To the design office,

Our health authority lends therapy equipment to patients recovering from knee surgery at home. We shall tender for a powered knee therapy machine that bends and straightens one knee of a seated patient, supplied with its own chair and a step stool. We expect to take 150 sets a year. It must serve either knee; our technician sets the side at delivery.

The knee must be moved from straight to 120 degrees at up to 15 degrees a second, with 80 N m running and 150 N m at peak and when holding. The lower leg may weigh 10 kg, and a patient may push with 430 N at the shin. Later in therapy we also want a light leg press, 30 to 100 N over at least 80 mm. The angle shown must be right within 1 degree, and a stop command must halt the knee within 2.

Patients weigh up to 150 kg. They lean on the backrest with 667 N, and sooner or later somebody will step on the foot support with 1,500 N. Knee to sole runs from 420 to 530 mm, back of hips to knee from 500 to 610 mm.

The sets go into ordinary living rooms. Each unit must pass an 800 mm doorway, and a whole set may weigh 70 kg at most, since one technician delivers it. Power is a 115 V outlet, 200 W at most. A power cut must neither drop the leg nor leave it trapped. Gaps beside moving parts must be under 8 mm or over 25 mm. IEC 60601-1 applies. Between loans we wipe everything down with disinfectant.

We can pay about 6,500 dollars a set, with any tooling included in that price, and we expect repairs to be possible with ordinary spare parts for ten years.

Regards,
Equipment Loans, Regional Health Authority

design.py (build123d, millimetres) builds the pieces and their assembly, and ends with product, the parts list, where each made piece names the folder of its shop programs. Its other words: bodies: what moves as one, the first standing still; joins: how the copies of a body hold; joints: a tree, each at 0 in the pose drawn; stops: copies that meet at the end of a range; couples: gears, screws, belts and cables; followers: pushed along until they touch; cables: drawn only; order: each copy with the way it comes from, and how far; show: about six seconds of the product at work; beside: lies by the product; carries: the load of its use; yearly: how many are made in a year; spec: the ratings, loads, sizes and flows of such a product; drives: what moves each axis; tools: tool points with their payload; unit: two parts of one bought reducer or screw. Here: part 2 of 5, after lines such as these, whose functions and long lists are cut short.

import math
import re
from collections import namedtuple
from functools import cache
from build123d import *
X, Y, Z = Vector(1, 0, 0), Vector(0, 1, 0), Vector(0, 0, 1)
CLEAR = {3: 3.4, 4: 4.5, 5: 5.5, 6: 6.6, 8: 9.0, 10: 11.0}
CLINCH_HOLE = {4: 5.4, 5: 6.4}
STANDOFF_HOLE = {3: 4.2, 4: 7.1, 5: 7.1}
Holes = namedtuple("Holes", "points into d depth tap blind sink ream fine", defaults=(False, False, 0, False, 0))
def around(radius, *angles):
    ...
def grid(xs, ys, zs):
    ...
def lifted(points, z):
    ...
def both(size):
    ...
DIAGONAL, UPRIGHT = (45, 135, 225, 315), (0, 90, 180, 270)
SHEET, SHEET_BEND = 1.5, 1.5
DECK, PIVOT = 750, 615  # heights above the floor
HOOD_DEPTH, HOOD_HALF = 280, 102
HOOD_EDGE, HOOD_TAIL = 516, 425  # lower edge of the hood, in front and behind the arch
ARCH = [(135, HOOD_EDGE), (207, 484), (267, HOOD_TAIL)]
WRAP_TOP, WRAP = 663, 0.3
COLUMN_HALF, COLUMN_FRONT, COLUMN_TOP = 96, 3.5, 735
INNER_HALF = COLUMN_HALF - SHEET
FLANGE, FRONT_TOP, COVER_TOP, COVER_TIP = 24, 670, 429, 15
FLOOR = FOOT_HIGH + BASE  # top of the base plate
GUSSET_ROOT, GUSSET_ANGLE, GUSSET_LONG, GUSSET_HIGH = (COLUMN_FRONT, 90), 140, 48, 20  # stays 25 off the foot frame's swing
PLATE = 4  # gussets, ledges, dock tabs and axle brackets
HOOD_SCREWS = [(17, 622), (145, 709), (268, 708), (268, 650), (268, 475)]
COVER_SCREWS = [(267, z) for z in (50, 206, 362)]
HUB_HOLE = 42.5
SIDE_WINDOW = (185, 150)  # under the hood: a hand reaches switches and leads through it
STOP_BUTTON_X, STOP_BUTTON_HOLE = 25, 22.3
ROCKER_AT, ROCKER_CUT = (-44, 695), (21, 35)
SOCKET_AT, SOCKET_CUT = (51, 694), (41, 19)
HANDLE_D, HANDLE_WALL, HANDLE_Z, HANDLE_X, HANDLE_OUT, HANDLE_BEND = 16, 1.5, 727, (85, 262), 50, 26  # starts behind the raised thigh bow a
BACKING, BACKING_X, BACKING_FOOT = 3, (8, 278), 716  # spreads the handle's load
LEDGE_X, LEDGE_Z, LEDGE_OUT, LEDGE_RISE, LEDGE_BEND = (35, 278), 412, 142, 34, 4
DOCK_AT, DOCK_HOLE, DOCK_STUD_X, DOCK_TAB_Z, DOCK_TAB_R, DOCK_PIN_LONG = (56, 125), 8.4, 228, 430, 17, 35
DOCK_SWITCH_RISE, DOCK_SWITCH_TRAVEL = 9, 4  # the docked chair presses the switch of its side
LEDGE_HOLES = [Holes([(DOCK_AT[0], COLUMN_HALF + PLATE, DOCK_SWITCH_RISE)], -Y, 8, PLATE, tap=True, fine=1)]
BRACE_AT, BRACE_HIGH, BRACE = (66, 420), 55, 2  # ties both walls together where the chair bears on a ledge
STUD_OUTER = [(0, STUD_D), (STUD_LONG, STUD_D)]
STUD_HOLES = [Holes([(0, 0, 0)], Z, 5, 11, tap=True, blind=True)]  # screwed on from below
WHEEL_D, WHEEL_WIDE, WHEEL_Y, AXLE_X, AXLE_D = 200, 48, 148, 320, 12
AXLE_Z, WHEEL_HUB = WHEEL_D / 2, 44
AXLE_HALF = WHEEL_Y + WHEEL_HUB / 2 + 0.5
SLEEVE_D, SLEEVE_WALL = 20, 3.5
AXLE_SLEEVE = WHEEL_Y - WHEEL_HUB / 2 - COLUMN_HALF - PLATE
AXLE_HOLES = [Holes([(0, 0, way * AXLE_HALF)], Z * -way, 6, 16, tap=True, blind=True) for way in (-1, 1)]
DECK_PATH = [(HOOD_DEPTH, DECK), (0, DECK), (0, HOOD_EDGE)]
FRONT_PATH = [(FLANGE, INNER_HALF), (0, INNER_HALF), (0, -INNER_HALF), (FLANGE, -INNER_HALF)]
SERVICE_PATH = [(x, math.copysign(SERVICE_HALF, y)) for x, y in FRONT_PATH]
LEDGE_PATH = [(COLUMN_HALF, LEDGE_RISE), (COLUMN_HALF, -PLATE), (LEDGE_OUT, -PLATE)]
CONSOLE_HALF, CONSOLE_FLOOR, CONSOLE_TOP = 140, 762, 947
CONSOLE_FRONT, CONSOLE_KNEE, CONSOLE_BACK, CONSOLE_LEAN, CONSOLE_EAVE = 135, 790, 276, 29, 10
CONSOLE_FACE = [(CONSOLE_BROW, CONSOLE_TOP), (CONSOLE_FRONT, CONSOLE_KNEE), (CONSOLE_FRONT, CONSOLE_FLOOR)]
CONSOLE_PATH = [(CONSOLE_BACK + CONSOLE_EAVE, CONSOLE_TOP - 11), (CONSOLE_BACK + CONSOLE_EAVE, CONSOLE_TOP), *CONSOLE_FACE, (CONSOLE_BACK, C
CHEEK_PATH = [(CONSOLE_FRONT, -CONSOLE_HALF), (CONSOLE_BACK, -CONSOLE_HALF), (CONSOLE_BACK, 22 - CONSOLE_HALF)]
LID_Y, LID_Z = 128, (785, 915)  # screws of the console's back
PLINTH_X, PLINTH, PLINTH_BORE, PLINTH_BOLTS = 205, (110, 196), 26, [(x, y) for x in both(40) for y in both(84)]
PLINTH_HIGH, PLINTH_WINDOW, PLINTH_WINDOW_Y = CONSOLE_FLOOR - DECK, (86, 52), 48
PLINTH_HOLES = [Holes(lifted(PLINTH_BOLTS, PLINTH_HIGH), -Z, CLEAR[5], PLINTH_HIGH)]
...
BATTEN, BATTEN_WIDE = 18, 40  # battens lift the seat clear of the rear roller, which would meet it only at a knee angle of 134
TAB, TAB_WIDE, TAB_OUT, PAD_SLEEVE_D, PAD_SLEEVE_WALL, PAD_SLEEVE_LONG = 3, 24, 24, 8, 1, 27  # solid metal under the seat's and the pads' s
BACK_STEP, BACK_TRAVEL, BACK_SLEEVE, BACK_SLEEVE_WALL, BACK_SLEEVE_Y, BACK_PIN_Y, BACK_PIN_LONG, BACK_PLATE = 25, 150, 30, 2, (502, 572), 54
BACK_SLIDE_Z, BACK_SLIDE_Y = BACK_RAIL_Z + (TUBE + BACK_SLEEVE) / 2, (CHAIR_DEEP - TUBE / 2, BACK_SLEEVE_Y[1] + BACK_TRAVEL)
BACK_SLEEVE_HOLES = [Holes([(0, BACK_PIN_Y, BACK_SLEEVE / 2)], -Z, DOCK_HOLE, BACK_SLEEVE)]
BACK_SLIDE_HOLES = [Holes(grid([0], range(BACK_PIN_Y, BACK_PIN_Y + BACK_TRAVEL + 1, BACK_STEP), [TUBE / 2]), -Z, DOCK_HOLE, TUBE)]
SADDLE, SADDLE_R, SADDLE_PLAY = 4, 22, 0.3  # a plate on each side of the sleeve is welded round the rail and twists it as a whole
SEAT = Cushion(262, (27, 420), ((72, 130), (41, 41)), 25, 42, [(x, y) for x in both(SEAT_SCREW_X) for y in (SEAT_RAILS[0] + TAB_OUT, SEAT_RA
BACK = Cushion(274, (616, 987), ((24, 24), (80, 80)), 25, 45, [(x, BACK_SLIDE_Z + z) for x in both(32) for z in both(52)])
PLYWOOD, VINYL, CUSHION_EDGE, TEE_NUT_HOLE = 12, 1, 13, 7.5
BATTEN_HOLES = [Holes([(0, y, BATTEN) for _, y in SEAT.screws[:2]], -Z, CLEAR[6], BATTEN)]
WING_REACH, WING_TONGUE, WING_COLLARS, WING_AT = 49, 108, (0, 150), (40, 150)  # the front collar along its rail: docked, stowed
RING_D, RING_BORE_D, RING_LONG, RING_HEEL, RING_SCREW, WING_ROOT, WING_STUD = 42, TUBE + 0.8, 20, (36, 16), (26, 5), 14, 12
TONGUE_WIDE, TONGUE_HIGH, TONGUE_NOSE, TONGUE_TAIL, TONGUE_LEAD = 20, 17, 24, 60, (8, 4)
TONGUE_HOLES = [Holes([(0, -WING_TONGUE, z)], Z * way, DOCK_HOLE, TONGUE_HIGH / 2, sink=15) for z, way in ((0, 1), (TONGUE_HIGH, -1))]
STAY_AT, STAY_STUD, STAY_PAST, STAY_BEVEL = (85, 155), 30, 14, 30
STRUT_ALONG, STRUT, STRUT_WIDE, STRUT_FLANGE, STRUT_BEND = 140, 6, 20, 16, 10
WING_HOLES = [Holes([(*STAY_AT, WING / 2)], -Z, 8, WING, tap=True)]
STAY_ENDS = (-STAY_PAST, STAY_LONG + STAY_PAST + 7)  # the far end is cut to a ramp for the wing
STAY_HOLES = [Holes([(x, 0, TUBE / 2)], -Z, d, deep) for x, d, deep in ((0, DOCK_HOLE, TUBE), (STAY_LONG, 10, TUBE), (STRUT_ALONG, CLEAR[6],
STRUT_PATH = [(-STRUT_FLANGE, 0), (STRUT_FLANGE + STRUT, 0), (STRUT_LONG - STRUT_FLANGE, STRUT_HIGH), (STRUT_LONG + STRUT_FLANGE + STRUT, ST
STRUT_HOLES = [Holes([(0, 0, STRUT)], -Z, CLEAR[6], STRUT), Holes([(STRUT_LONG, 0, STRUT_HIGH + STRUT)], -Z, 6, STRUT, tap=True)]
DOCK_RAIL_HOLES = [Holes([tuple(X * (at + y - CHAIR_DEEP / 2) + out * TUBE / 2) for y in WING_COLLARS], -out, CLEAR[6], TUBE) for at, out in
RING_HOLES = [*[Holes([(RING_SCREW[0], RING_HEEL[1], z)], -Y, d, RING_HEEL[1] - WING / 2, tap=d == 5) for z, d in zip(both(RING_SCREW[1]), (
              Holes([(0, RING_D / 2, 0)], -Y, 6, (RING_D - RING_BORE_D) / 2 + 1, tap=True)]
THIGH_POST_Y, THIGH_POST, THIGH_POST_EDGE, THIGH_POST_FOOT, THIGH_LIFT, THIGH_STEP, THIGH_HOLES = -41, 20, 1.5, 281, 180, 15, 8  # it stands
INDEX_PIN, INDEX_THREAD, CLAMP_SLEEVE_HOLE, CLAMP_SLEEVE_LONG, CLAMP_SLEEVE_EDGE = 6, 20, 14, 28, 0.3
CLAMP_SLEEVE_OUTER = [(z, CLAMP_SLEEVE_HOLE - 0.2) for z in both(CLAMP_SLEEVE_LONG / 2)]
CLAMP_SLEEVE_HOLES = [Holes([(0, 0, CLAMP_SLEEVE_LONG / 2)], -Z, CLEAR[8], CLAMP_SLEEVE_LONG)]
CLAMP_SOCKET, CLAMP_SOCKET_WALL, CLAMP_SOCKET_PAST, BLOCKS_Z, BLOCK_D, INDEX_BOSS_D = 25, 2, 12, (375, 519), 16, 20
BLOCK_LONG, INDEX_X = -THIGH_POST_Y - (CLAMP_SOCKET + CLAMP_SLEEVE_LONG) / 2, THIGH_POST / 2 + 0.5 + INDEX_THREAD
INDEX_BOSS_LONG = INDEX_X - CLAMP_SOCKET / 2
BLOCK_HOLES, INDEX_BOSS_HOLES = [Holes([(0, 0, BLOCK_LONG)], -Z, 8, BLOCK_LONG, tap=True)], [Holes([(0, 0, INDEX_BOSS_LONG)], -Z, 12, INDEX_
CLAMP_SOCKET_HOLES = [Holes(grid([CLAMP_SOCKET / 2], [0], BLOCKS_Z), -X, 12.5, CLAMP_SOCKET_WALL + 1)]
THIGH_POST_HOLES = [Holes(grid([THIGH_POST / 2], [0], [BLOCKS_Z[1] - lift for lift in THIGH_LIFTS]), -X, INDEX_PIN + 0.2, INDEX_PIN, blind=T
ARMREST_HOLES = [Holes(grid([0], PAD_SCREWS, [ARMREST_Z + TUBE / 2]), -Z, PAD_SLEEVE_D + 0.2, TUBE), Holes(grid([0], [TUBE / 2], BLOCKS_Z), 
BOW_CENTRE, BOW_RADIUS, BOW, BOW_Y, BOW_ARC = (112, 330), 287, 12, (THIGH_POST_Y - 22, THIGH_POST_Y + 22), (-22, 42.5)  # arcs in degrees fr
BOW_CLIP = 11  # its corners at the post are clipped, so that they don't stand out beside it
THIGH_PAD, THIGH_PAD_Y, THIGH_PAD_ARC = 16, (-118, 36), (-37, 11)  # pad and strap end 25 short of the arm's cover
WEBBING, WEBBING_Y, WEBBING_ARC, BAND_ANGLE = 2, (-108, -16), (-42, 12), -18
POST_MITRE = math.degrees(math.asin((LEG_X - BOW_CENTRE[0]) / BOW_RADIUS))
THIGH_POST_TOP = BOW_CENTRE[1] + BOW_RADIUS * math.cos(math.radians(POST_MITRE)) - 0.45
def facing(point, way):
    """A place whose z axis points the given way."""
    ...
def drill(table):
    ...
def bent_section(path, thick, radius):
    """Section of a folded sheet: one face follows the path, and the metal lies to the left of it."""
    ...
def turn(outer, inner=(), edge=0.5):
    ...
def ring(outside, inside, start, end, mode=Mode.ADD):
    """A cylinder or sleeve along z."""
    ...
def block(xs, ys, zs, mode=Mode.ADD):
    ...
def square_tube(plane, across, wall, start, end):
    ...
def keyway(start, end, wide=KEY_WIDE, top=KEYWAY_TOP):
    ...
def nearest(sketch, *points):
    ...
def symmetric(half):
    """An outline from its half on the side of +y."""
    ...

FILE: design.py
def make_gusset():
    with BuildPart() as gusset:
        with BuildSketch() as side:
            Polygon((0, 0), (GUSSET_LONG, 0), (GUSSET_LONG, 5), (8, GUSSET_HIGH), (0, GUSSET_HIGH), align=None)
            fillet(nearest(side, (GUSSET_LONG, 5), (8, GUSSET_HIGH)), 4)
        extrude(amount=PLATE)
    return gusset.part


def wall_holes(start, way, foot, bolts):
    """Holes through both flanges of an end wall whose face is at x = start: for the drive's bolts and the tips of the hood's screws."""
    return [Holes([(way * (x - start), -INNER_HALF, z - foot) for x, z in points if way * (x - start) < FLANGE], Y, d, 2 * INNER_HALF)
            for points, d in ((bolts, DRIVE_BOLT_HOLE + 1), (HOOD_SCREWS, 7))]


def make_column_front():
    with BuildPart() as front:
        extrude(bent_section(FRONT_PATH, SHEET, SHEET_BEND), FRONT_TOP - FLOOR)
        with BuildSketch(Plane.YZ):  # the shaft drops into this slot
            with Locations((0, PIVOT - FLOOR)):
                Circle(HUB_HOLE / 2 + 2)
                Rectangle(HUB_HOLE + 4, FRONT_TOP - PIVOT, align=(Align.CENTER, Align.MIN))
        extrude(amount=SHEET, mode=Mode.SUBTRACT)
        drill(wall_holes(COLUMN_FRONT, 1, FLOOR, FRONT_BOLTS))
    return front.part


def make_column_back():
    with BuildPart() as back:
        extrude(bent_section(FRONT_PATH, SHEET, SHEET_BEND), DECK - 2 * SHEET - COVER_TOP)
        drill([Holes([(0, 0, BOND_Z - COVER_TOP)], X, 4, SHEET), *wall_holes(HOOD_DEPTH, -1, COVER_TOP, REAR_BOLTS)])
    return back.part


def make_column_side():
    front, back = COLUMN_FRONT + SHEET + SHEET_BEND, HOOD_DEPTH - SHEET - SHEET_BEND
    with BuildPart() as side:
        with BuildSketch() as face:
            Polygon((front, FLOOR), (back, FLOOR), (back, COLUMN_TOP), (front, COLUMN_TOP), align=None)
            fillet(face.vertices().group_by(Axis.Y)[-1], 5)
            for points, d in ((HOOD_SCREWS, STANDOFF_HOLE[5]), (COVER_SCREWS, CLEAR[4]), (FRONT_BOLTS + REAR_BOLTS, DRIVE_BOLT_HOLE), (DRIVE_RESTS, 4),
                              ([(DOCK_AT[0], LEDGE_Z + DOCK_SWITCH_RISE)], CLEAR[8])):
                with Locations(*points):
                    Circle(d / 2, mode=Mode.SUBTRACT)
            with Locations((HOOD_DEPTH / 2, PIVOT - 5)):
                RectangleRounded(*SIDE_WINDOW, 20, mode=Mode.SUBTRACT)
        extrude(amount=SHEET)
    return side.part


def make_dock_brace():
    with BuildPart() as brace:
        block(both(INNER_HALF), both(BRACE_HIGH / 2), (0, BRACE))
    return brace.part


def make_service_cover():
    with BuildPart() as cover:
        extrude(Pos(0, 0, FLOOR + 1) * bent_section(SERVICE_PATH, SHEET, SHEET_BEND), COVER_TOP - FLOOR - 3)
        with BuildSketch(Plane.YZ):
            with Locations(*TRAY_SCREWS):
                Circle(STANDOFF_HOLE[4] / 2)
            with Locations(COVER_EARTH):
                Circle(2)
            with Locations(INLET_AT):
                RectangleRounded(*INLET_CUT, 0.5)
            with Locations(HATCH_AT):
                RectangleRounded(*HATCH_WINDOW, 12)
            with Locations(*HATCH_SCREWS):
                Circle(CLINCH_HOLE[4] / 2)
            with Locations((-20, 70)), GridLocations(12, 0, 9, 1):  # vents
                SlotOverall(40, 4, rotation=90)
        extrude(amount=SHEET, mode=Mode.SUBTRACT)
        drill([Holes([(HOOD_DEPTH - x, -INNER_HALF, z) for x, z in COVER_SCREWS], Y, CLINCH_HOLE[4], 2 * INNER_HALF)])
    return cover.part


def make_hatch():
    with BuildPart() as hatch:
        with BuildSketch():
            with Locations(HATCH_AT):
                RectangleRounded(*HATCH, 6)
                with Locations((0, 48)), GridLocations(12, 0, 11, 1):  # vents
                    SlotOverall(40, 4, rotation=90, mode=Mode.SUBTRACT)
            with Locations(*HATCH_SCREWS):
                Circle(CLEAR[4] / 2, mode=Mode.SUBTRACT)
        extrude(amount=SHEET)
    return hatch.part


def make_rear_ledge():
    with BuildPart() as ledge:
        extrude(Plane.YZ.offset(LEDGE_X[0]) * bent_section(LEDGE_PATH, PLATE, LEDGE_BEND), LEDGE_X[1] - LEDGE_X[0])
        fillet(ledge.edges().filter_by(Axis.Z).group_by(Axis.Y)[-1], 5)
        drill([Holes([(*DOCK_AT, 0)], -Z, DOCK_HOLE, PLATE), Holes([(DOCK_STUD_X, DOCK_AT[1], 0)], -Z, CLEAR[5], PLATE), *LEDGE_HOLES])
    return ledge.part


def make_front_ledge():
    with BuildPart() as ledge:
        add(mirror(make_rear_ledge(), Plane.XZ, mode=Mode.PRIVATE))
    return ledge.part


def make_dock_tab():
    with BuildPart() as tab:
        with BuildSketch():
            Circle(DOCK_TAB_R)
            Rectangle(2 * DOCK_TAB_R, DOCK_AT[1] - COLUMN_HALF - PLATE, align=(Align.CENTER, Align.MAX))
            Circle(DOCK_HOLE / 2, mode=Mode.SUBTRACT)
        extrude(amount=PLATE)
    return tab.part


def make_dock_stud():
    with BuildPart() as stud:
        turn(STUD_OUTER)
        drill(STUD_HOLES)
    return stud.part


def make_axle_bracket():
    with BuildPart() as bracket:
        with BuildSketch() as side:
            nose = [(AXLE_X + 18, AXLE_Z - 16), (AXLE_X + 18, AXLE_Z + 16)]
            Polygon((215, FLOOR), (HOOD_DEPTH, FLOOR), *nose, (255, 160), (215, 160), align=None)
            fillet(nearest(side, *nose, (255, 160), (215, 160)), 14)
            with Locations((AXLE_X, AXLE_Z)):
                Circle(AXLE_D / 2 + 0.15, mode=Mode.SUBTRACT)
            with Locations(COVER_SCREWS[0]):
                Circle(7, mode=Mode.SUBTRACT)
        extrude(amount=PLATE)
    return bracket.part


def make_axle():
    with BuildPart() as axle:
        ring(AXLE_D, 0, -AXLE_HALF, AXLE_HALF)
        drill(AXLE_HOLES)
    return axle.part


def make_axle_sleeve():
    with BuildPart() as sleeve:
        ring(SLEEVE_D, SLEEVE_D - 2 * SLEEVE_WALL, 0, AXLE_SLEEVE)
    return sleeve.part


def make_deck():
    with BuildPart() as deck:
        extrude(Plane.XZ * bent_section(DECK_PATH, SHEET, SHEET_BEND), HOOD_HALF - SHEET, both=True)
        with BuildSketch(Plane.YZ):
            with Locations((0, PIVOT)):
                Circle(HUB_HOLE / 2)
            for at, cut in ((ROCKER_AT, ROCKER_CUT), (SOCKET_AT, SOCKET_CUT)):
                with Locations(at):
                    RectangleRounded(*cut, 0.5)
        extrude(amount=SHEET, mode=Mode.SUBTRACT)
        drill([Holes([(STOP_BUTTON_X, 0, DECK)], -Z, STOP_BUTTON_HOLE, SHEET), Holes([(PLINTH_X, 0, DECK)], -Z, PLINTH_BORE + 1, SHEET),
               Holes([(PLINTH_X + x, y, DECK) for x, y in PLINTH_BOLTS], -Z, CLEAR[5], SHEET), Holes([(*TOP_EARTH, DECK)], -Z, 4, SHEET)])
    return deck.part


def hood_outline(top, screw_hole):
    with BuildSketch() as outline:
        with BuildLine():
            Polyline(ARCH[-1], (HOOD_DEPTH, HOOD_TAIL), (HOOD_DEPTH, top), (0, top), (0, HOOD_EDGE), ARCH[0])
            ThreePointArc(*ARCH)
        make_face()
        fillet(nearest(outline, (0, top), (HOOD_DEPTH, HOOD_TAIL)), SHEET + SHEET_BEND)
        with Locations(*[(x, z) for x, z in HOOD_SCREWS if z < top]):
            Circle(screw_hole / 2, mode=Mode.SUBTRACT)
    return outline.sketch


def make_hood_side():
    with BuildPart() as side:
        extrude(hood_outline(DECK, CLEAR[5]), SHEET, dir=Z)
        drill([Holes(grid(HANDLE_X, [HANDLE_Z], [0]), Z, 4, SHEET)])  # vents of the welded handle
    return side.part


def make_handle_backing():
    with BuildPart() as backing:
        block(BACKING_X, (BACKING_FOOT, DECK - SHEET), (0, BACKING))
        drill([Holes(grid(HANDLE_X, [HANDLE_Z], [0]), Z, 4, BACKING)])
    return backing.part


def make_side_wrap():
    with BuildPart() as wrap:
        extrude(hood_outline(WRAP_TOP, 11), WRAP, dir=Z)
    return wrap.part


def make_front_wrap():
    with BuildPart() as wrap:
        with BuildSketch():
            with Locations((0, HOOD_EDGE)):
                Rectangle(2 * (HOOD_HALF - SHEET), WRAP_TOP - HOOD_EDGE, align=(Align.CENTER, Align.MIN))
            with Locations((0, PIVOT)):
                Circle(HUB_HOLE / 2 + 1, mode=Mode.SUBTRACT)
        extrude(amount=WRAP)
    return wrap.part


def make_handle():
    half = (HANDLE_X[1] - HANDLE_X[0]) / 2
    with BuildPart() as handle:
        with BuildLine():
            FilletPolyline((-half, 0), (-half, HANDLE_OUT), (half, HANDLE_OUT), (half, 0), radius=HANDLE_BEND)
        with BuildSketch(Plane(origin=(-half, 0, 0), z_dir=Y)):
            Circle(HANDLE_D / 2)
            Circle(HANDLE_D / 2 - HANDLE_WALL, mode=Mode.SUBTRACT)
        sweep()
    return handle.part


def make_electrics_plate():
    with BuildPart() as plate:
        with BuildSketch() as face:
            Polygon((-88, 18), (34, 18), (34, 190), (88, 190), (88, 418), (-88, 418), align=None)
            fillet(face.vertices(), 5)
            supply = [(SUPPLY_AT[0] + x, SUPPLY_AT[1] + y) for x, y, _ in SUPPLY_SCREWS]
            board = [(BOARD_AT[0] + x, BOARD_AT[1] + y) for x, y in BOARD_SCREWS]
            for points, d in ((TRAY_SCREWS + supply, CLEAR[4]), (board, STANDOFF_HOLE[3]), ([EARTH_AT, HATCH_EARTH], 4), ([TRAY_GROMMET_AT], TRAY_GROMMET[0])):
                with Locations(*points):
                    Circle(d / 2, mode=Mode.SUBTRACT)
        extrude(amount=SHEET)
    return plate.part


def make_controller():
    with BuildPart() as board:
        with BuildSketch():
            Rectangle(*BOARD)
            with Locations(*BOARD_SCREWS):
                Circle(1.6, mode=Mode.SUBTRACT)
        extrude(amount=BOARD_THICK)
    return board.part


# ================================================================ console
SLOPE = Vector(math.sin(math.radians(CONSOLE_LEAN)), 0, math.cos(math.radians(CONSOLE_LEAN)))
SCREEN = Plane(origin=Vector(CONSOLE_FRONT, 0, CONSOLE_KNEE) + SLOPE * SCREEN_UP, x_dir=-Y, z_dir=SLOPE.cross(Y))


def make_console_shell():
    with BuildPart() as shell:
        extrude(Plane.XZ * bent_section(CONSOLE_PATH, SHEET, SHEET_BEND), CONSOLE_HALF - SHEET, both=True)
        with BuildSketch(SCREEN):
            RectangleRounded(*SCREEN_CUT, 1)
        extrude(amount=-SHEET, mode=Mode.SUBTRACT)
        drill([Holes([(CONSOLE_FRONT, 0, RESET_Z)], X, RESET_HOLE, SHEET), Holes([(PLINTH_X, 0, CONSOLE_FLOOR)], Z, PLINTH_BORE + 1, SHEET),
               Holes([(PLINTH_X + x, y, CONSOLE_FLOOR) for x, y in PLINTH_BOLTS], Z, CLINCH_HOLE[5], SHEET), Holes([(*TOP_EARTH, CONSOLE_FLOOR)], Z, 4, SHEET)])
    return shell.part


def console_cheek():
    fold = CONSOLE_BACK - SHEET - SHEET_BEND
    with BuildPart() as cheek:
        extrude(Pos(0, 0, CONSOLE_FLOOR) * bent_section(CHEEK_PATH, SHEET, SHEET_BEND), CONSOLE_TOP - CONSOLE_FLOOR)
        with BuildSketch(Plane.XZ) as side:
            low, high = CONSOLE_FLOOR + 5, CONSOLE_TOP - 5
            Polygon((fold - 1, CONSOLE_FLOOR), (fold - 1, low), (CONSOLE_BACK + 1, low), (CONSOLE_BACK + 1, high), (fold - 1, high), (fold - 1, CONSOLE_TOP), *CONSOLE_FACE, align=None)
            fillet(nearest(side, *CONSOLE_FACE), SHEET + SHEET_BEND)
        extrude(amount=CONSOLE_HALF + 1, mode=Mode.INTERSECT)
        drill([Holes(grid([CONSOLE_BACK], [-LID_Y], LID_Z), -X, CLINCH_HOLE[4], SHEET)])
    return cheek.part


def make_console_front_cheek():
    with BuildPart() as cheek:
        add(console_cheek())
        drill([Holes([(AERIAL_AT[0], -CONSOLE_HALF, AERIAL_AT[1])], Y, AERIAL_HOLE, SHEET)])
    return cheek.part


def make_console_rear_cheek():
    with BuildPart() as cheek:
        add(mirror(console_cheek(), Plane.XZ, mode=Mode.PRIVATE))
    return cheek.part


def make_console_back():
    with BuildPart() as back:
        with BuildSketch():
            with Locations((0, CONSOLE_FLOOR)):
                RectangleRounded(2 * CONSOLE_HALF - 2, CONSOLE_TOP - CONSOLE_FLOOR - 15, 3, align=(Align.CENTER, Align.MIN))
            units = [(y + side, z) for (y, z), half in ((MODEM_AT, MODEM_SCREWS), (BATTERY_AT, BATTERY_SCREWS)) for side in both(half)]
            with Locations(*[(y, z) for y in both(LID_Y) for z in LID_Z], *units):
                Circle(CLEAR[4] / 2, mode=Mode.SUBTRACT)
            with Locations((0, 895)), GridLocations(12, 0, 13, 1):  # vents
                SlotOverall(30, 4, rotation=90, mode=Mode.SUBTRACT)
        extrude(amount=SHEET)
    return back.part


def make_plinth():
    with BuildPart() as plinth:
        with BuildSketch():
            RectangleRounded(*PLINTH, 12)
            Circle(PLINTH_BORE / 2, mode=Mode.SUBTRACT)
            with Locations(*symmetric([(0, PLINTH_WINDOW_Y)])):
                RectangleRounded(*PLINTH_WINDOW, 10, mode=Mode.SUBTRACT)
        extrude(amount=PLINTH_HIGH)
        drill(PLINTH_HOLES)
    return plinth.part


def make_screen_bracket():
    with BuildPart() as bracket:
        extrude(Plane.XZ * bent_section(SCREEN_BRACKET_PATH, SHEET, SHEET_BEND), SCREEN_BRACKET_WIDE / 2, both=True)
        drill([Holes(grid(both(SCREEN_SCREWS), [0], [-SCREEN_DEEP]), -Z, CLEAR[4], SHEET)])
    return bracket.part


# ================================================================ drive
def keyseat(middle, long):
    with BuildSketch() as outline:
        with Locations((0, middle)):
            SlotCenterToCenter(long + 0.4, KEY_SEAT, rotation=90)
    return Plane.YZ.offset(SHAFT_D / 2 - KEY_SUNK) * outline.sketch


def shaft_flat():
    with BuildSketch() as outline:
        with Locations((0, FLEXION_CAM_AT + FLEXION_CAM_THICK / 2)):
            Rectangle(TAIL_SEAT + 4, FLEXION_CAM_THICK - 2)
    return Plane.YZ.offset(SHAFT_FLAT) * outline.sketch


def make_shaft():
    with BuildPart() as shaft:
        turn(SHAFT_OUTER, SHAFT_INNER)
        for start, wide, d in SHAFT_GROOVES:
            ring(SHAFT_D + 1, d, start, start + wide, Mode.SUBTRACT)
        for key in (HUB_KEY, LONG_KEY):
            extrude(keyseat(*key), 2 * KEY_HIGH, mode=Mode.SUBTRACT)
        extrude(shaft_flat(), KEY_HIGH, mode=Mode.SUBTRACT)
    return shaft.part


def drive_plate(path, holes):
    with BuildPart() as plate:
        extrude(Plane.YZ * bent_section(path, DRIVE_PLATE, DRIVE_BEND), DRIVE_HALF, both=True)
        ring(REDUCER_SPIGOT + 0.2, 0, 0, DRIVE_PLATE, Mode.SUBTRACT)
        drill(holes)
    return plate.part


def make_front_drive_plate():
    return drive_plate(FRONT_PLATE_PATH, FRONT_PLATE_HOLES)


def make_rear_drive_plate():
    with BuildPart() as plate:
        add(drive_plate(REAR_PLATE_PATH, REAR_PLATE_HOLES))
        with BuildSketch(Plane.XZ), Locations((0, REAR_FLANGE / 2)):
            RectangleRounded(*REAR_WINDOW, 15)
        extrude(amount=DRIVE_SIDE, both=True, mode=Mode.SUBTRACT)
    return plate.part


def make_drive_pillar():
    with BuildPart() as pillar:
        turn(PILLAR_OUTER)
        drill(PILLAR_HOLES)
    return pillar.part


def make_torque_arm():
    eye = Vector(PILLARS[2])
    lean = math.degrees(math.acos((TORQUE_ARM_D - TORQUE_EYE) / 2 / eye.length))
    flanks = [eye.normalized().rotate(Axis.Z, angle) for angle in both(lean)]
    with BuildPart() as arm:
        with BuildSketch():
            Circle(TORQUE_ARM_D / 2)
            with Locations(eye):
                Circle(TORQUE_EYE / 2)
            Polygon(flanks[1] * TORQUE_ARM_D / 2, flanks[0] * TORQUE_ARM_D / 2, *[eye + out * TORQUE_EYE / 2 for out in flanks], align=None)
            Circle(REDUCER_SPIGOT / 2 + 0.15, mode=Mode.SUBTRACT)
        extrude(amount=TORQUE_ARM)
        drill(TORQUE_ARM_HOLES)
    return arm.part


def make_drive_shim():
    with BuildPart() as shim:
        with BuildSketch():
            RectangleRounded(*DRIVE_SHIM_SIZE, 3)
            with GridLocations(0, DRIVE_BOLT_PITCH, 1, 2):
                Circle(DRIVE_BOLT_HOLE / 2, mode=Mode.SUBTRACT)
        extrude(amount=DRIVE_SHIM)
    return shim.part


def make_bearing_housing():
    with BuildPart() as housing:
        turn(HOUSING_OUTER, HOUSING_INNER)
        for start, wide, d in HOUSING_GROOVES:
            ring(d, 0, start, start + wide, Mode.SUBTRACT)
        drill(HOUSING_HOLES)
    return housing.part


def make_shaft_spacer():
    with BuildPart() as spacer:
        turn(SPACER_OUTER, SPACER_INNER, SPACER_EDGE)
    return spacer.part


def make_cam():
    with BuildPart() as cam:
        with BuildSketch() as outline:
            with Locations((-CAM_THROW, 0)):
                Circle(CAM_LOBE)
            Circle(CAM_DWELL, mode=Mode.INTERSECT)
            Circle(CAM_BASE)
            RectangleRounded(LUG_LONG, LUG_WIDE, 3, align=(Align.MAX, Align.CENTER))
            fillet([v for v in outline.vertices() if -LUG_LONG + 5 < v.X < -1 and abs(v.Y) > 1], CUTTER_CORNER)
            Circle(SHAFT_D / 2, mode=Mode.SUBTRACT)
        extrude(amount=CAM_THICK)
        keyway(0, CAM_THICK)
        drill(CAM_HOLES)
    return cam.part


def make_flexion_cam():
    (lobe, dwell), (foot, ramp) = FLEXION_LOBE, FLEXION_RAMP
    crest, feet, hub = around(lobe, 180 - dwell, 180, 180 + dwell), around(foot, 180 - ramp, 180 + ramp), around(FLEXION_HUB, 90, 0, -90)
    with BuildPart() as cam:
        with BuildSketch():
            with BuildLine():
                ThreePointArc(*crest)
                Polyline(crest[-1], feet[1], hub[-1])
                ThreePointArc(*hub)
                Polyline(hub[0], feet[0], crest[0])
            make_face()
        extrude(amount=FLEXION_CAM_THICK, dir=Z)
        drill(FLEXION_CAM_HOLES)
    return cam.part


def make_stop_post():
    with BuildPart() as post:
        turn(POST_OUTER)
        drill(POST_HOLES)
    return post.part


def make_stop_buffer():
    with BuildPart() as buffer:
        ring(BUFFER_D, POST_D, 0, CAM_THICK)
    return buffer.part


def make_reader_bracket():
    with BuildPart() as bracket:
        extrude(Plane.XZ * bent_section(READER_PATH, READER_SHEET, READER_SHEET), 20, both=True)
        drill(READER_HOLES)
    return bracket.part


# ================================================================ arm
def make_hub():
    with BuildPart() as hub:
        turn(HUB_OUTER, HUB_INNER)
        keyway(HUB_OUTER[0][0], HUB_OUTER[-1][0])
        drill(HUB_HOLES)
    return hub.part


def make_hub_washer():
    with BuildPart() as washer:
        turn(WASHER_OUTER, WASHER_INNER)
    return washer.part


def make_collar():
    with BuildPart() as collar:
        turn(COLLAR_OUTER, COLLAR_INNER, COLLAR_EDGE)
    return collar.part


def arm_hollows():  # the hub's register and the cable groove
    with BuildSketch(Plane.XY.offset(HUB_FACE)) as recess:
        Circle(HUB_NECK / 2)
    with BuildSketch(Plane.XY.offset(HUB_FACE)) as groove:
        for start, end in (((-2, 0), (GROOVE_TURN, 0)), ((GROOVE_TURN, 0), (GROOVE_TURN + GROOVE_OUT, -GROOVE_OUT))):
            SlotCenterPoint((Vector(start) + Vector(end)) / 2, end, GROOVE)
    return recess.sketch, groove.sketch


def make_upper_arm():
    with BuildPart() as arm:
        with BuildSketch(Plane.XY.offset(HUB_FACE)) as plan:
            Polygon(*symmetric([(ARM_END, ARM_TIP), (ARM_TAPER, ARM_HALF), (ARM_TOP, ARM_HALF)]), align=None)
            fillet([v for v in plan.vertices() if v.X != ARM_TAPER], 3)
        extrude(amount=ARM_THICK)
        for sketch, depth in zip(arm_hollows(), (HUB_RECESS, GROOVE_DEEP)):
            extrude(sketch, depth, mode=Mode.SUBTRACT)
        drill(ARM_HOLES)
    return arm.part


def make_groove_lid():
    with BuildPart() as lid:
        with BuildSketch():
            with Locations((sum(GROOVE_LID) / 2, 4)):
                RectangleRounded(GROOVE_LID[1] - GROOVE_LID[0], 22, 3)
            with Locations(*[p[:2] for p in GROOVE_SCREWS]):
                Circle(CLEAR[3] / 2, mode=Mode.SUBTRACT)
        extrude(amount=SHEET)
    return lid.part


def make_end_stop():
    with BuildPart() as stop:
        turn(END_STOP_OUTER, edge=END_STOP_EDGE)
        drill(END_STOP_HOLES)
    return stop.part


def make_spring_block():
    half, top = SPRINGS[1][0] + SPRING_D / 2, SPRINGS[1][1] + SPRING_D / 2
    with BuildPart() as end:
        with BuildSketch() as face:
            Polygon((-ARM_TIP, HUB_FACE), (ARM_TIP, HUB_FACE), (half, ARM_FACE), (half, top), (-half, top), (-half, ARM_FACE), align=None)
            fillet(face.vertices(), 3)
        extrude(amount=SPRING_BLOCK)
        drill(SPRING_BLOCK_HOLES)
    return end.part

def make_detent_strip():  # the bolt rides on it until the slide is home
    start, end = STRIP_SCREWS[0][0] - 5, STRIP_SCREWS[1][0] + 5
    with BuildPart() as strip:
        with BuildSketch():
            with Locations(((start + end) / 2, DETENT_AT[1])):
                RectangleRounded(end - start, 16, 2)
            with Locations(DETENT_AT):
                Circle(DETENT_HOLE / 2, mode=Mode.SUBTRACT)
        extrude(amount=STRIP)
        drill(STRIP_HOLES)
    return strip.part


def slider_pockets():  # room for the load cell and the carriages' screws
    start, wall, out = ARM_CELL_X - 7, ARM_CELL_PAD + 4, SLIDER_HALF + 10
    with BuildSketch(Plane.XY.offset(SLIDER_BACK + SLIDER_WEB)) as pockets:
        Polygon((start, -out), (SLIDER_END + 10, -out), (SLIDER_END + 10, wall), (ARM_CELL_X + 53, wall), (ARM_CELL_X + 33, ARM_CELL_PAD), (start, ARM_CELL_PAD), align=None)
        fillet(nearest(pockets, (start, ARM_CELL_PAD), (ARM_CELL_X + 53, wall)), CUTTER_CORNER)
        with Locations((OVERLOAD_X, 0)):
            Circle(OVERLOAD_D / 2, mode=Mode.SUBTRACT)
        with Locations(*[(CARRIAGES[0] + x, 0) for x in both(15)]):
            RectangleRounded(20, 46, CUTTER_CORNER)
    return pockets.sketch


def slider_channel():  # for the restrictor's lead
    with BuildSketch(Plane.XY.offset(RESTRICTOR_TOP)) as channel:
        with Locations((DETENT_AT[0] + 10, DETENT_AT[1])):
            SlotCenterToCenter(20, CHANNEL)
    return channel.sketch


def slider_groove():  # for the end stop
    with BuildSketch(Plane.XY.offset(SLIDER_BACK)) as groove:
        with Locations((END_STOP_X + END_STOP_D / 2, 0)):
            SlotOverall(TRAVEL + END_STOP_D + 3, END_STOP_D + 1, align=(Align.MAX, Align.CENTER))
    return groove.sketch


def make_slider():
    sides = (1 - SLIDER_HALF, SLIDER_HALF)  # the cover lies on one side only
    with BuildPart() as slider:
        block((ARM_TOP, SLIDER_END), sides, (SLIDER_BACK, SLIDER_FACE))
        chamfer(slider.edges().filter_by(Axis.X).group_by(Axis.Z)[-1], SLIDER_EDGE)
        for side in sides:  # the gas springs' rods screw into two lugs astride the rail
            block(LUGS, (side, math.copysign(LUG_GAP / 2, side)), (LUG_BACK, SLIDER_BACK))
        for sketch in (slider_pockets(), slider_channel()):
            extrude(sketch, SLIDER_FACE - SLIDER_BACK, mode=Mode.SUBTRACT)
        extrude(slider_groove(), END_GROOVE_DEEP, mode=Mode.SUBTRACT)
        drill(SLIDER_HOLES)
    return slider.part


def make_arm_cover():
    with BuildPart() as cover:
        extrude(Plane.YZ.offset(COVER_TOP_END) * bent_section(COVER_PATH, SHEET, SHEET_BEND), SLIDER_END - COVER_TOP_END)
        head, waist, _ = COVER_SKIRT
        with BuildSketch(Plane.XZ) as notch:
            Polygon((COVER_TOP_END - 5, 0), (COVER_STEPS[1], 0), (COVER_STEPS[1], waist), (COVER_STEPS[0], waist), (COVER_STEPS[0], head), (COVER_TOP_END - 5, head), align=None)
            fillet(notch.vertices().group_by(Axis.Y)[-1], 4)
        extrude(amount=COVER_HALF, both=True, mode=Mode.SUBTRACT)
        drill([Holes(FACE_SCREWS, Z, CLEAR[4], SHEET), Holes(SIDE_SCREWS, Y, CLEAR[4], 2 * SHEET),
               Holes([(COVER_GROMMET_AT[0], -COVER_HALF, COVER_GROMMET_AT[1])], Y, COVER_GROMMET[0], SHEET)])
    return cover.part


def make_roller_yoke():
    lobe, root, head = ROLLER_Y - STRAP_WIDE / 2, ARM_CELL_X + CELL[0] - 34, ARM_CELL_X + CELL[0] + 7
    inside = [(YOKE_X[1], lobe), (YOKE_X[1], -lobe), (YOKE_X[0], ARM_CELL_PAD), (head, TONGUE_Y), (YOKE_X[0], TONGUE_Y - TONGUE)]
    with BuildPart() as yoke:
        with BuildSketch(Plane.XY.offset(YOKE_BACK)) as plan:
            Polygon(*symmetric([(YOKE_X[0], -YOKE_HALF), (YOKE_LOBE, -YOKE_HALF), (YOKE_LOBE, -lobe), inside[1]]),
                    inside[2], (head, ARM_CELL_PAD), inside[3], (root, TONGUE_Y), (root, TONGUE_Y - TONGUE), inside[4], align=None)
            fillet(nearest(plan, *inside), CUTTER_CORNER - 0.5)
            fillet([v for v in plan.vertices() if abs(v.Y) == YOKE_HALF], 4)
        extrude(amount=YOKE_FACE - YOKE_BACK)
        for ys in STRAP_GUIDES:
            block((YOKE_X[0], YOKE_LOBE), ys, (YOKE_BACK, STRAP_FACE), Mode.SUBTRACT)
        drill(YOKE_HOLES)
    return yoke.part


def make_roller_pin():
    with BuildPart() as pin:
        turn(PIN_OUTER)
        drill(PIN_HOLES)
    return pin.part


def make_roller_core():
    with BuildPart() as core:
        ring(CORE_D, CORE_D - 2 * CORE_WALL, 0, CORE_LONG)
        drill(CORE_HOLES)
    return core.part


def make_roller_bush():
    with BuildPart() as bush:
        turn(BUSH_OUTER, BUSH_INNER, BUSH_EDGE)
    return bush.part


def make_foot_strap():
    top = CLAMP_X - REACH[1] + 10
    with BuildPart() as strap:
        with BuildSketch():
            with Locations((top, 0)):
                Circle(STRAP_WIDE / 2)
                Rectangle(BAR_X[1] - top, STRAP_WIDE, align=(Align.MIN, Align.CENTER))
            with Locations((CLAMP_X - sum(REACH) / 2, 0)):
                SlotOverall(REACH[1] - REACH[0] + 8.4, 8.8, mode=Mode.SUBTRACT)
        extrude(amount=STRAP)
        drill(STRAP_HOLES)
    return strap.part


def make_cross_bar():
    heel, waist, toe, root = BAR_BACKS
    with BuildPart() as bar:
        block(BAR_X, BAR_Y, (root, STRAP_FACE))
        block(BAR_X, (BAR_ROOT, BAR_Y[1]), (root, toe), Mode.SUBTRACT)
        block(BAR_X, (BAR_Y[0], BAR_WAIST), (root, heel), Mode.SUBTRACT)
        block(BAR_X, both(BAR_WAIST), (root, waist), Mode.SUBTRACT)  # passes over the rail
        for ys in STRAP_GUIDES:
            block(BAR_X, ys, (STRAP_FACE - STRAP, STRAP_FACE), Mode.SUBTRACT)
        drill(BAR_HOLES)
    return bar.part


def make_heel_strap_post():
    with BuildPart() as post:
        turn(HEEL_OUTER)
        for start, wide, d in HEEL_GROOVES:
            ring(7, d, start, start + wide, Mode.SUBTRACT)
    return post.part


def make_hanger():
    with BuildPart() as hanger:
        block([FOOT_CELL_Y + y for y in both(FOOT_CELL[2] / 2)], (FOOT_CELL_Z, FOOT_CELL_Z + sum(FOOT_CELL_HOLES)), (0, HANGER_LONG))
        drill(HANGER_HOLES)
    return hanger.part


def make_footplate():
    with BuildPart() as plate:
        with BuildSketch():
            with Locations((0, sum(FOOTPLATE_Z) / 2)):
                RectangleRounded(2 * FOOTPLATE_HALF, FOOTPLATE_Z[1] - FOOTPLATE_Z[0], FOOTPLATE_CORNER)
            with Locations(*FOOT_SLOTS):
                SlotOverall(18, 7, rotation=90, mode=Mode.SUBTRACT)
            with Locations((FOOT_CELL_Y, FOOT_HOLE_Z)):
                Circle(6, mode=Mode.SUBTRACT)
        extrude(amount=FOOTPLATE)
        drill(FOOTPLATE_HOLES)
    return plate.part


def make_spreader():
    (y, low), *_, (_, high) = SPREADER_SCREWS
    (near, far), (top, foot) = (FOOT_CELL_Y + side for side in both(FOOT_CELL[2] / 2 + 10)), (z for _, z in FOOT_SCREWS[:2])
    with BuildPart() as spreader:
        with BuildSketch() as plan:
            Polygon((y - 15, low - 11), (y + 15, low - 11), (near, foot - 11), (far, foot - 11), (far, top + 11), (near, top + 11), (y - 15, high + 11), align=None)
            fillet(plan.vertices(), 8)
        extrude(amount=SPREADER)
        drill(SPREADER_HOLES)
    return spreader.part


# ================================================================ chair
def copes(*points):
    """Notches that fit a tube's ends to upright tubes at these points."""
    return Holes([(x, y, z + TUBE / 2 + 1) for x, y, z in points], -Z, TUBE, TUBE + 2)


def coped_tube(long, holes=(), wall=TUBE_WALL):
    with BuildPart() as tube:
        with BuildSketch(Plane.YZ):
            Circle(TUBE / 2)
            Circle(TUBE / 2 - wall, mode=Mode.SUBTRACT)
        extrude(amount=long / 2 - COPE_TIP, both=True)
        drill([copes(*grid(both(long / 2), [0], [0])), *holes])
    return tube.part


def make_side_rail():
    return coped_tube(CHAIR_DEEP)


def make_dock_rail():
    return coped_tube(CHAIR_DEEP, DOCK_RAIL_HOLES)


def make_cross_rail():
    return coped_tube(CHAIR_WIDE, wall=CROSS_WALL)


def make_cushion_tab():
    root = math.sqrt(TAB * (TUBE - TAB))  # where its underside meets the rail
    with BuildPart() as tab:
        with BuildSketch():
            Circle(TAB_WIDE / 2)
            Rectangle(TAB_WIDE, TAB_OUT - root, align=(Align.CENTER, Align.MAX))
            Circle(TEE_NUT_HOLE / 2, mode=Mode.SUBTRACT)
        extrude(amount=TAB)
    return tab.part


def make_pad_sleeve():
    with BuildPart() as sleeve:
        ring(PAD_SLEEVE_D, PAD_SLEEVE_D - 2 * PAD_SLEEVE_WALL, TUBE / 2 - PAD_SLEEVE_LONG, TUBE / 2)
    return sleeve.part


def make_clamp_sleeve():
    with BuildPart() as sleeve:
        turn(CLAMP_SLEEVE_OUTER, edge=CLAMP_SLEEVE_EDGE)
        drill(CLAMP_SLEEVE_HOLES)
    return sleeve.part


def make_armrest_leg():
    with BuildPart() as leg:
        with BuildLine(Plane.YZ):
            FilletPolyline((0, LEG_FOOT), (0, ARMREST_Z), (CHAIR_DEEP - COPE_TIP, ARMREST_Z), radius=ARMREST_BEND)
        with BuildSketch(Plane.XY.offset(LEG_FOOT)):
            Circle(TUBE / 2)
            Circle(TUBE / 2 - TUBE_WALL, mode=Mode.SUBTRACT)
        sweep()
        drill([copes((0, CHAIR_DEEP, ARMREST_Z)), *ARMREST_HOLES])
    return leg.part


def make_back_post():
    with BuildPart() as post:
        ring(TUBE, TUBE - 2 * TUBE_WALL, LEG_FOOT, POST_TOP)
    return post.part


def make_castor_insert():
    with BuildPart() as insert:
        turn(INSERT_OUTER)
        drill(INSERT_HOLES)
    return insert.part


def cushion_outline(cushion, inset):
    (near, far), (near_clip, far_clip), half = cushion.ends, cushion.clips, cushion.half
    side = [(half - near_clip[0], near), (half, near + near_clip[1]), (half, far - far_clip[1]), (half - far_clip[0], far)]
    with BuildSketch() as outline:
        Polygon(*side, *[(-x, y) for x, y in side[::-1]], align=None)
        fillet(outline.vertices(), cushion.corner)
        if inset:
            offset(amount=-inset)
    return outline.sketch


def tee_nut_holes(cushion):
    return [Holes(lifted(cushion.screws, PLYWOOD), -Z, TEE_NUT_HOLE, PLYWOOD)]


def cushion_form(cushion, inset, start):
    with BuildPart() as form:
        extrude(Pos(0, 0, start) * cushion_outline(cushion, inset), cushion.thick - inset - start, dir=Z)
        fillet(form.edges().group_by(Axis.Z)[-1], CUSHION_EDGE - inset)
    return form.part


def cushion_board(cushion):
    with BuildPart() as board:
        extrude(cushion_outline(cushion, VINYL), PLYWOOD, dir=Z)
        drill(tee_nut_holes(cushion))
    return board.part


def cushion_cover(cushion):
    with BuildPart() as cover:
        add(cushion_form(cushion, 0, 0))
        add(cushion_form(cushion, VINYL, -1), mode=Mode.SUBTRACT)
    return cover.part


def make_seat_board():
    return cushion_board(SEAT)


def make_seat_foam():
    return cushion_form(SEAT, VINYL, PLYWOOD)


def make_seat_cover():
    return cushion_cover(SEAT)


def make_seat_batten():
    with BuildPart() as batten:
        with BuildSketch(), Locations((0, sum(SEAT_RAILS) / 2)):
            RectangleRounded(BATTEN_WIDE, SEAT_RAILS[1] - SEAT_RAILS[0] + BATTEN_WIDE, 6)
        extrude(amount=BATTEN)
        drill(BATTEN_HOLES)
    return batten.part


def make_back_sleeve():
    with BuildPart() as sleeve:
        square_tube(Plane.ZX, BACK_SLEEVE, BACK_SLEEVE_WALL, *BACK_SLEEVE_Y)
        drill(BACK_SLEEVE_HOLES)
    return sleeve.part


def make_back_saddle():
    (front, back), top = BACK_SLEEVE_Y, BACK_SLIDE_Z + BACK_SLEEVE / 2 - 6
    with BuildPart() as saddle:
        with BuildSketch() as side:
            corners = [(CHAIR_DEEP + SADDLE_R, BACK_RAIL_Z - SADDLE_R), (back - 4, top - 12), (back - 4, top)]
            Polygon((front, BACK_RAIL_Z - SADDLE_R), *corners, (front, top), align=None)
            fillet(nearest(side, *corners), 6)
            with Locations((CHAIR_DEEP, BACK_RAIL_Z)):
                Circle((TUBE + SADDLE_PLAY) / 2, mode=Mode.SUBTRACT)
        extrude(amount=SADDLE)
    return saddle.part


def make_back_slide():
    with BuildPart() as slide:
        square_tube(Plane.ZX, TUBE, BACK_SLIDE_WALL, *BACK_SLIDE_Y)
        drill(BACK_SLIDE_HOLES)
    return slide.part


def make_back_plate():
    x, z = BACK.screws[-1]
    with BuildPart() as plate:
        with BuildSketch():
            with Locations((0, BACK_SLIDE_Z)):
                RectangleRounded(2 * x + 22, 2 * (z - BACK_SLIDE_Z) + 22, 11)
            with Locations(*BACK.screws):
                Circle(CLEAR[6] / 2, mode=Mode.SUBTRACT)
        extrude(amount=BACK_PLATE)
    return plate.part


def make_back_board():
    return cushion_board(BACK)


def make_back_foam():
    return cushion_form(BACK, VINYL, PLYWOOD)


def make_back_cover():
    return cushion_cover(BACK)


def make_dock_wing():
    root, nose, tail, edge = WING_ROOT, -RING_LONG / 2 - 4, WING_COLLARS[1] + RING_LONG / 2 + 10, WING_REACH + TONGUE_WIDE / 2 + 6
    with BuildPart() as wing:
        with BuildSketch(Plane.XY.offset(-WING / 2)) as plan:
            Polygon((root, nose), (edge, nose), (edge, TONGUE_TAIL), (STAY_AT[0] + 15, STAY_AT[1] - 15), (STAY_AT[0] + 15, tail), (root, tail), align=None)
            fillet([v for v in plan.vertices() if v.X > root], 8)
            with Locations(*[(RING_SCREW[0], y + side) for y in WING_COLLARS for side in both(RING_SCREW[1])]):
                Circle(CLEAR[5] / 2 + 0.25, mode=Mode.SUBTRACT)
        extrude(amount=WING)
        drill(WING_HOLES)
    return wing.part


def make_dock_tongue():
    tip, (run, rise) = -WING_TONGUE - TONGUE_NOSE, TONGUE_LEAD
    with BuildPart() as tongue:
        with BuildSketch(Plane.YZ):
            Polygon((tip, rise), (tip + run, 0), (TONGUE_TAIL, 0), (TONGUE_TAIL, rise), (0, TONGUE_HIGH), (tip + run, TONGUE_HIGH), (tip, TONGUE_HIGH - rise), align=None)
        extrude(amount=TONGUE_WIDE / 2, both=True)
        drill(TONGUE_HOLES)
    return tongue.part


def make_dock_stay():
    with BuildPart() as stay:
        square_tube(Plane.YZ, TUBE, TUBE_WALL, STAY_ENDS[0], STAY_ENDS[1] + TUBE)
        split(bisect_by=Plane(origin=(STAY_ENDS[1], 0, 0), z_dir=X.rotate(Axis.Y, STAY_BEVEL)), keep=Keep.BOTTOM)
        drill(STAY_HOLES)
    return stay.part


def make_dock_strut():
    with BuildPart() as strut:
        extrude(Plane.XZ * bent_section(STRUT_PATH, STRUT, STRUT_BEND), STRUT_WIDE / 2, both=True)
        drill(STRUT_HOLES)
    return strut.part


def make_wing_ring():
    with BuildPart() as half:
        with BuildSketch():
            Circle(RING_D / 2)
            Rectangle(*RING_HEEL, align=(Align.MIN, Align.MIN))
            Circle(RING_BORE_D / 2, mode=Mode.SUBTRACT)
            split(bisect_by=Plane.ZX.offset(WING / 2))
        extrude(amount=RING_LONG / 2, both=True)
        drill(RING_HOLES)
    return half.part


def make_clamp_socket():
    with BuildPart() as socket:
        square_tube(Plane.XY, CLAMP_SOCKET, CLAMP_SOCKET_WALL, BLOCKS_Z[0] - CLAMP_SOCKET_PAST, BLOCKS_Z[1] + CLAMP_SOCKET_PAST)
        drill(CLAMP_SOCKET_HOLES)
    return socket.part


def make_clamp_block():
    with BuildPart() as boss:
        ring(BLOCK_D, 0, 0, BLOCK_LONG)
        drill(BLOCK_HOLES)
    return boss.part


def make_index_boss():
    with BuildPart() as boss:
        ring(INDEX_BOSS_D, 0, 0, INDEX_BOSS_LONG)
        drill(INDEX_BOSS_HOLES)
    return boss.part


def make_thigh_post():
    with BuildPart() as post:
        with BuildSketch(Plane.XY.offset(THIGH_POST_FOOT)):
            RectangleRounded(THIGH_POST, THIGH_POST, THIGH_POST_EDGE)
        extrude(amount=THIGH_POST_TOP + THIGH_POST - THIGH_POST_FOOT)
        split(bisect_by=Plane(origin=(0, 0, THIGH_POST_TOP), z_dir=Z.rotate(Axis.Y, POST_MITRE)), keep=Keep.BOTTOM)
        drill(THIGH_POST_HOLES)
    return post.part


def arched(radius, thick, ys, arc):
    """A strip curved about the y axis."""
    with BuildPart() as strip:
        with BuildSketch(Plane.YZ.rotated((0, arc[0], 0))):
            Polygon((ys[0], radius), (ys[1], radius), (ys[1], radius + thick), (ys[0], radius + thick), align=None)
        revolve(axis=Axis.Y, revolution_arc=arc[1] - arc[0])
    return strip.part


def make_thigh_bow():
    with BuildPart() as bow:
        add(arched(BOW_RADIUS, BOW, BOW_Y, BOW_ARC))
        with BuildSketch(Plane.XY.rotated((0, BOW_ARC[1] - math.degrees(BOW_CLIP / 2 / BOW_RADIUS), 0))), Locations(*[(BOW_CLIP / 2, y) for y in BOW_Y]):
            RegularPolygon(BOW_CLIP, 4)
        extrude(amount=BOW_RADIUS + 2 * BOW, mode=Mode.SUBTRACT)
    return bow.part


def make_thigh_pad():
    return arched(BOW_RADIUS - THIGH_PAD, THIGH_PAD, THIGH_PAD_Y, THIGH_PAD_ARC)


def make_thigh_strap():
    return arched(BOW_RADIUS + BOW, WEBBING, WEBBING_Y, WEBBING_ARC)


def make_strap_band():
    with BuildPart() as band:
        block(both(4), WEBBING_Y, (0, WEBBING))
    return band.part


# ================================================================ bought units
HEAD = {"ISO4762": {3: (5.5, 3, 2.5), 4: (7, 4, 3), 5: (8.5, 5, 4), 6: (10, 6, 5), 8: (13, 8, 6), 10: (16, 10, 8)},
        "ISO7380": {3: (5.7, 1.65, 2), 4: (7.6, 2.2, 2.5), 5: (9.5, 2.75, 3), 6: (10.5, 3.3, 4), 8: (14, 4.4, 5)},
        "ISO10642": {3: (6.72, 1.86, 2), 4: (8.96, 2.48, 2.5), 6: (13.44, 3.72, 4), 8: (17.92, 4.96, 5), 10: (22.4, 6.2, 6)}}
NUT = {4: (7, 3.2), 6: (10, 5.2), 16: (24, 8)}


def hexagon(flats, start, end, mode=Mode.ADD):
    with BuildSketch() as face:
        RegularPolygon(flats / 2, 6, major_radius=False)
    extrude(Plane.XY.offset(start) * face.sketch, end - start, mode=mode)


@cache
def make_standard(name):
    """A screw, nut, pin or clinch part by its standard name."""
    kind, size = name.split()
    d, long = ([float(n) for n in re.findall(r"[\d.]+", size)] + [0])[:2]
    with BuildPart() as part:
        if kind in HEAD:
            across, high, key = HEAD[kind][d]
            with BuildSketch(Plane.XZ):
                with BuildLine():
                    top = 0 if kind == "ISO10642" else high
                    Polyline((0, top), (0, -long), (0.4 * d, -long), (d / 2, 0.1 * d - long), (d / 2, top - high), (across / 2, 0))
                    if kind == "ISO4762":
                        Polyline((across / 2, 0), (across / 2, 0.9 * high), (0.45 * across, high), (0, high))
                    elif kind == "ISO7380":
                        RadiusArc((across / 2, 0), (0.6 * key, high), -0.55 * across)
                        Line((0.6 * key, high), (0, high))
                    else:
                        Line((across / 2, 0), (0, 0))
                make_face()
            revolve(axis=Axis.Z)
            hexagon(key, top - 0.55 * high, top, Mode.SUBTRACT)
        elif kind == "ISO4026":
            ring(d, 0, -long, 0)
            chamfer(part.edges().group_by(Axis.Z)[0], 0.12 * d)
            hexagon(d / 2, -0.6 * d, 0, Mode.SUBTRACT)
        elif kind in ("ISO4032", "ISO4035"):
            hexagon(NUT[d][0], 0, NUT[d][1])
            ring(d, 0, 0, NUT[d][1], Mode.SUBTRACT)
        elif kind == "CLINCH":
            ring(CLINCH_HOLE[d], d, -0.9, 0)
            ring({4: 7.9, 5: 8.7}[d], d, 0, 2)
        elif kind == "STANDOFF":
            ring(STANDOFF_HOLE[d], d, 0, long)
        else:
            ring(d, 0, 0, long)
    return part.part


def make_sleeve(outside, inside, long):
    """Washers, spacers and bearing rings."""
    with BuildPart() as sleeve:
        ring(outside, inside, 0, long)
    return sleeve.part


def make_drive_bolt():
    with BuildPart() as bolt:
        add(make_standard(f"ISO7380 M6x{DRIVE_BOLT_LONG}"))
        ring(13.6, 0, 0, 1.2)
    return bolt.part


def make_circlip(outside, inside, thick):
    with BuildPart() as clip:
        ring(outside, inside, 0, thick)
        block((0, outside), both(2), (0, thick), Mode.SUBTRACT)
    return clip.part


def make_key(middle, long):
    with BuildPart() as key:
        floor = SHAFT_D / 2 - KEY_SUNK
        block((floor, floor + KEY_HIGH), both(KEY_WIDE / 2), (middle - long / 2, middle + long / 2))
    return key.part


def make_reducer_case():
    with BuildPart() as case:
        with BuildSketch():
            with Locations((0, 12)):
                RectangleRounded(120, 144, 14)
        extrude(amount=35, both=True)
        ring(100, 0, -REDUCER_FACE, REDUCER_FACE)
        ring(REDUCER_SPIGOT, 0, -REDUCER_FACE - 2.5, REDUCER_FACE + 2.5)
        with Locations(facing((0, REDUCER_CENTRES, 0), X)):
            ring_at(56, 0, 55, REDUCER_INPUT)
            ring_at(80, 0, REDUCER_INPUT - 8, REDUCER_INPUT)
            ring_at(50, 0, REDUCER_INPUT - 3, REDUCER_INPUT, Mode.SUBTRACT)
            ring_at(19.4, 0, -50, REDUCER_INPUT, Mode.SUBTRACT)
        ring(82, 0, -10.1, 10.1, Mode.SUBTRACT)
        ring(40.2, 0, -REDUCER_SLEEVE, REDUCER_SLEEVE, Mode.SUBTRACT)
        drill(REDUCER_THREADS)
    return case.part


def ring_at(outside, inside, start, end, mode=Mode.ADD):
    """A cylinder or sleeve along z of each current location."""
    add(Pos(0, 0, start) * make_sleeve(outside, inside, end - start), mode=mode)


REDUCER_THREADS = [Holes(lifted(around(REDUCER_BOLTS, *DIAGONAL), REDUCER_FACE), -Z, 8, 14, tap=True),
                   Holes([(REDUCER_INPUT, REDUCER_CENTRES + y, z) for y, z in MOTOR_BOLTS], -X, 5, 8, tap=True)]


def make_reducer_wheel():
    with BuildPart() as wheel:
        ring(40, SHAFT_D, -REDUCER_SLEEVE, REDUCER_SLEEVE)
        ring(80, 40, -10, 10)
        keyway(-REDUCER_SLEEVE, REDUCER_SLEEVE)
    return wheel.part


def make_reducer_worm():
    with BuildPart() as worm:
        ring(19, 0, 3, REDUCER_INPUT + 49)
        ring(MOTOR_SHAFT, 0, 3, 23, Mode.SUBTRACT)
        keyway(3, 23, 3, 5.9)
    return worm.part


MOTOR_THREADS = [Holes(lifted(BRAKE_BOLTS, -MOTOR_LONG), Z, 3, 7, tap=True)]


def make_motor_case():
    with BuildPart() as case:
        ring(50, 0, 0, 2.5)
        ring(80, 0, -MOTOR_FLANGE, 0)
        ring(52, 0, -68, -MOTOR_FLANGE)
        ring(53, 0, -MOTOR_LONG, -68)
        for d, start, end in ((MOTOR_SHAFT + 0.2, -30, 3), (41, -51, -29.8), (TAIL_D + 0.2, -MOTOR_LONG, -50), (37, -176, -84)):
            ring(d, 0, start, end, Mode.SUBTRACT)
        drill([*MOTOR_THREADS, Holes(lifted(MOTOR_BOLTS, 0), -Z, CLEAR[5], MOTOR_FLANGE)])
    return case.part


def make_motor_output():
    with BuildPart() as output:
        ring(40, 0, -50, -30)
        ring(MOTOR_SHAFT, 0, -30, 20)
        block((0, 5.7), both(1.5), (4, 19))
    return output.part


def make_motor_rotor():
    end = -MOTOR_LONG - BRAKE_LONG - ENCODER_LONG + 3
    with BuildPart() as rotor:
        ring(TAIL_D, 0, end, -50.5)
        ring(36, 0, -175, -85)
        block((2.5, 4), both(4), (end, -MOTOR_LONG), Mode.SUBTRACT)
    return rotor.part


def make_tail_disc(d, start, end):
    """The brake's and the encoder's discs, on the flat of the motor's tail shaft."""
    with BuildPart() as disc:
        ring(d, TAIL_D, start, end)
        block((2.5, 4), both(2), (start, end))
    return disc.part
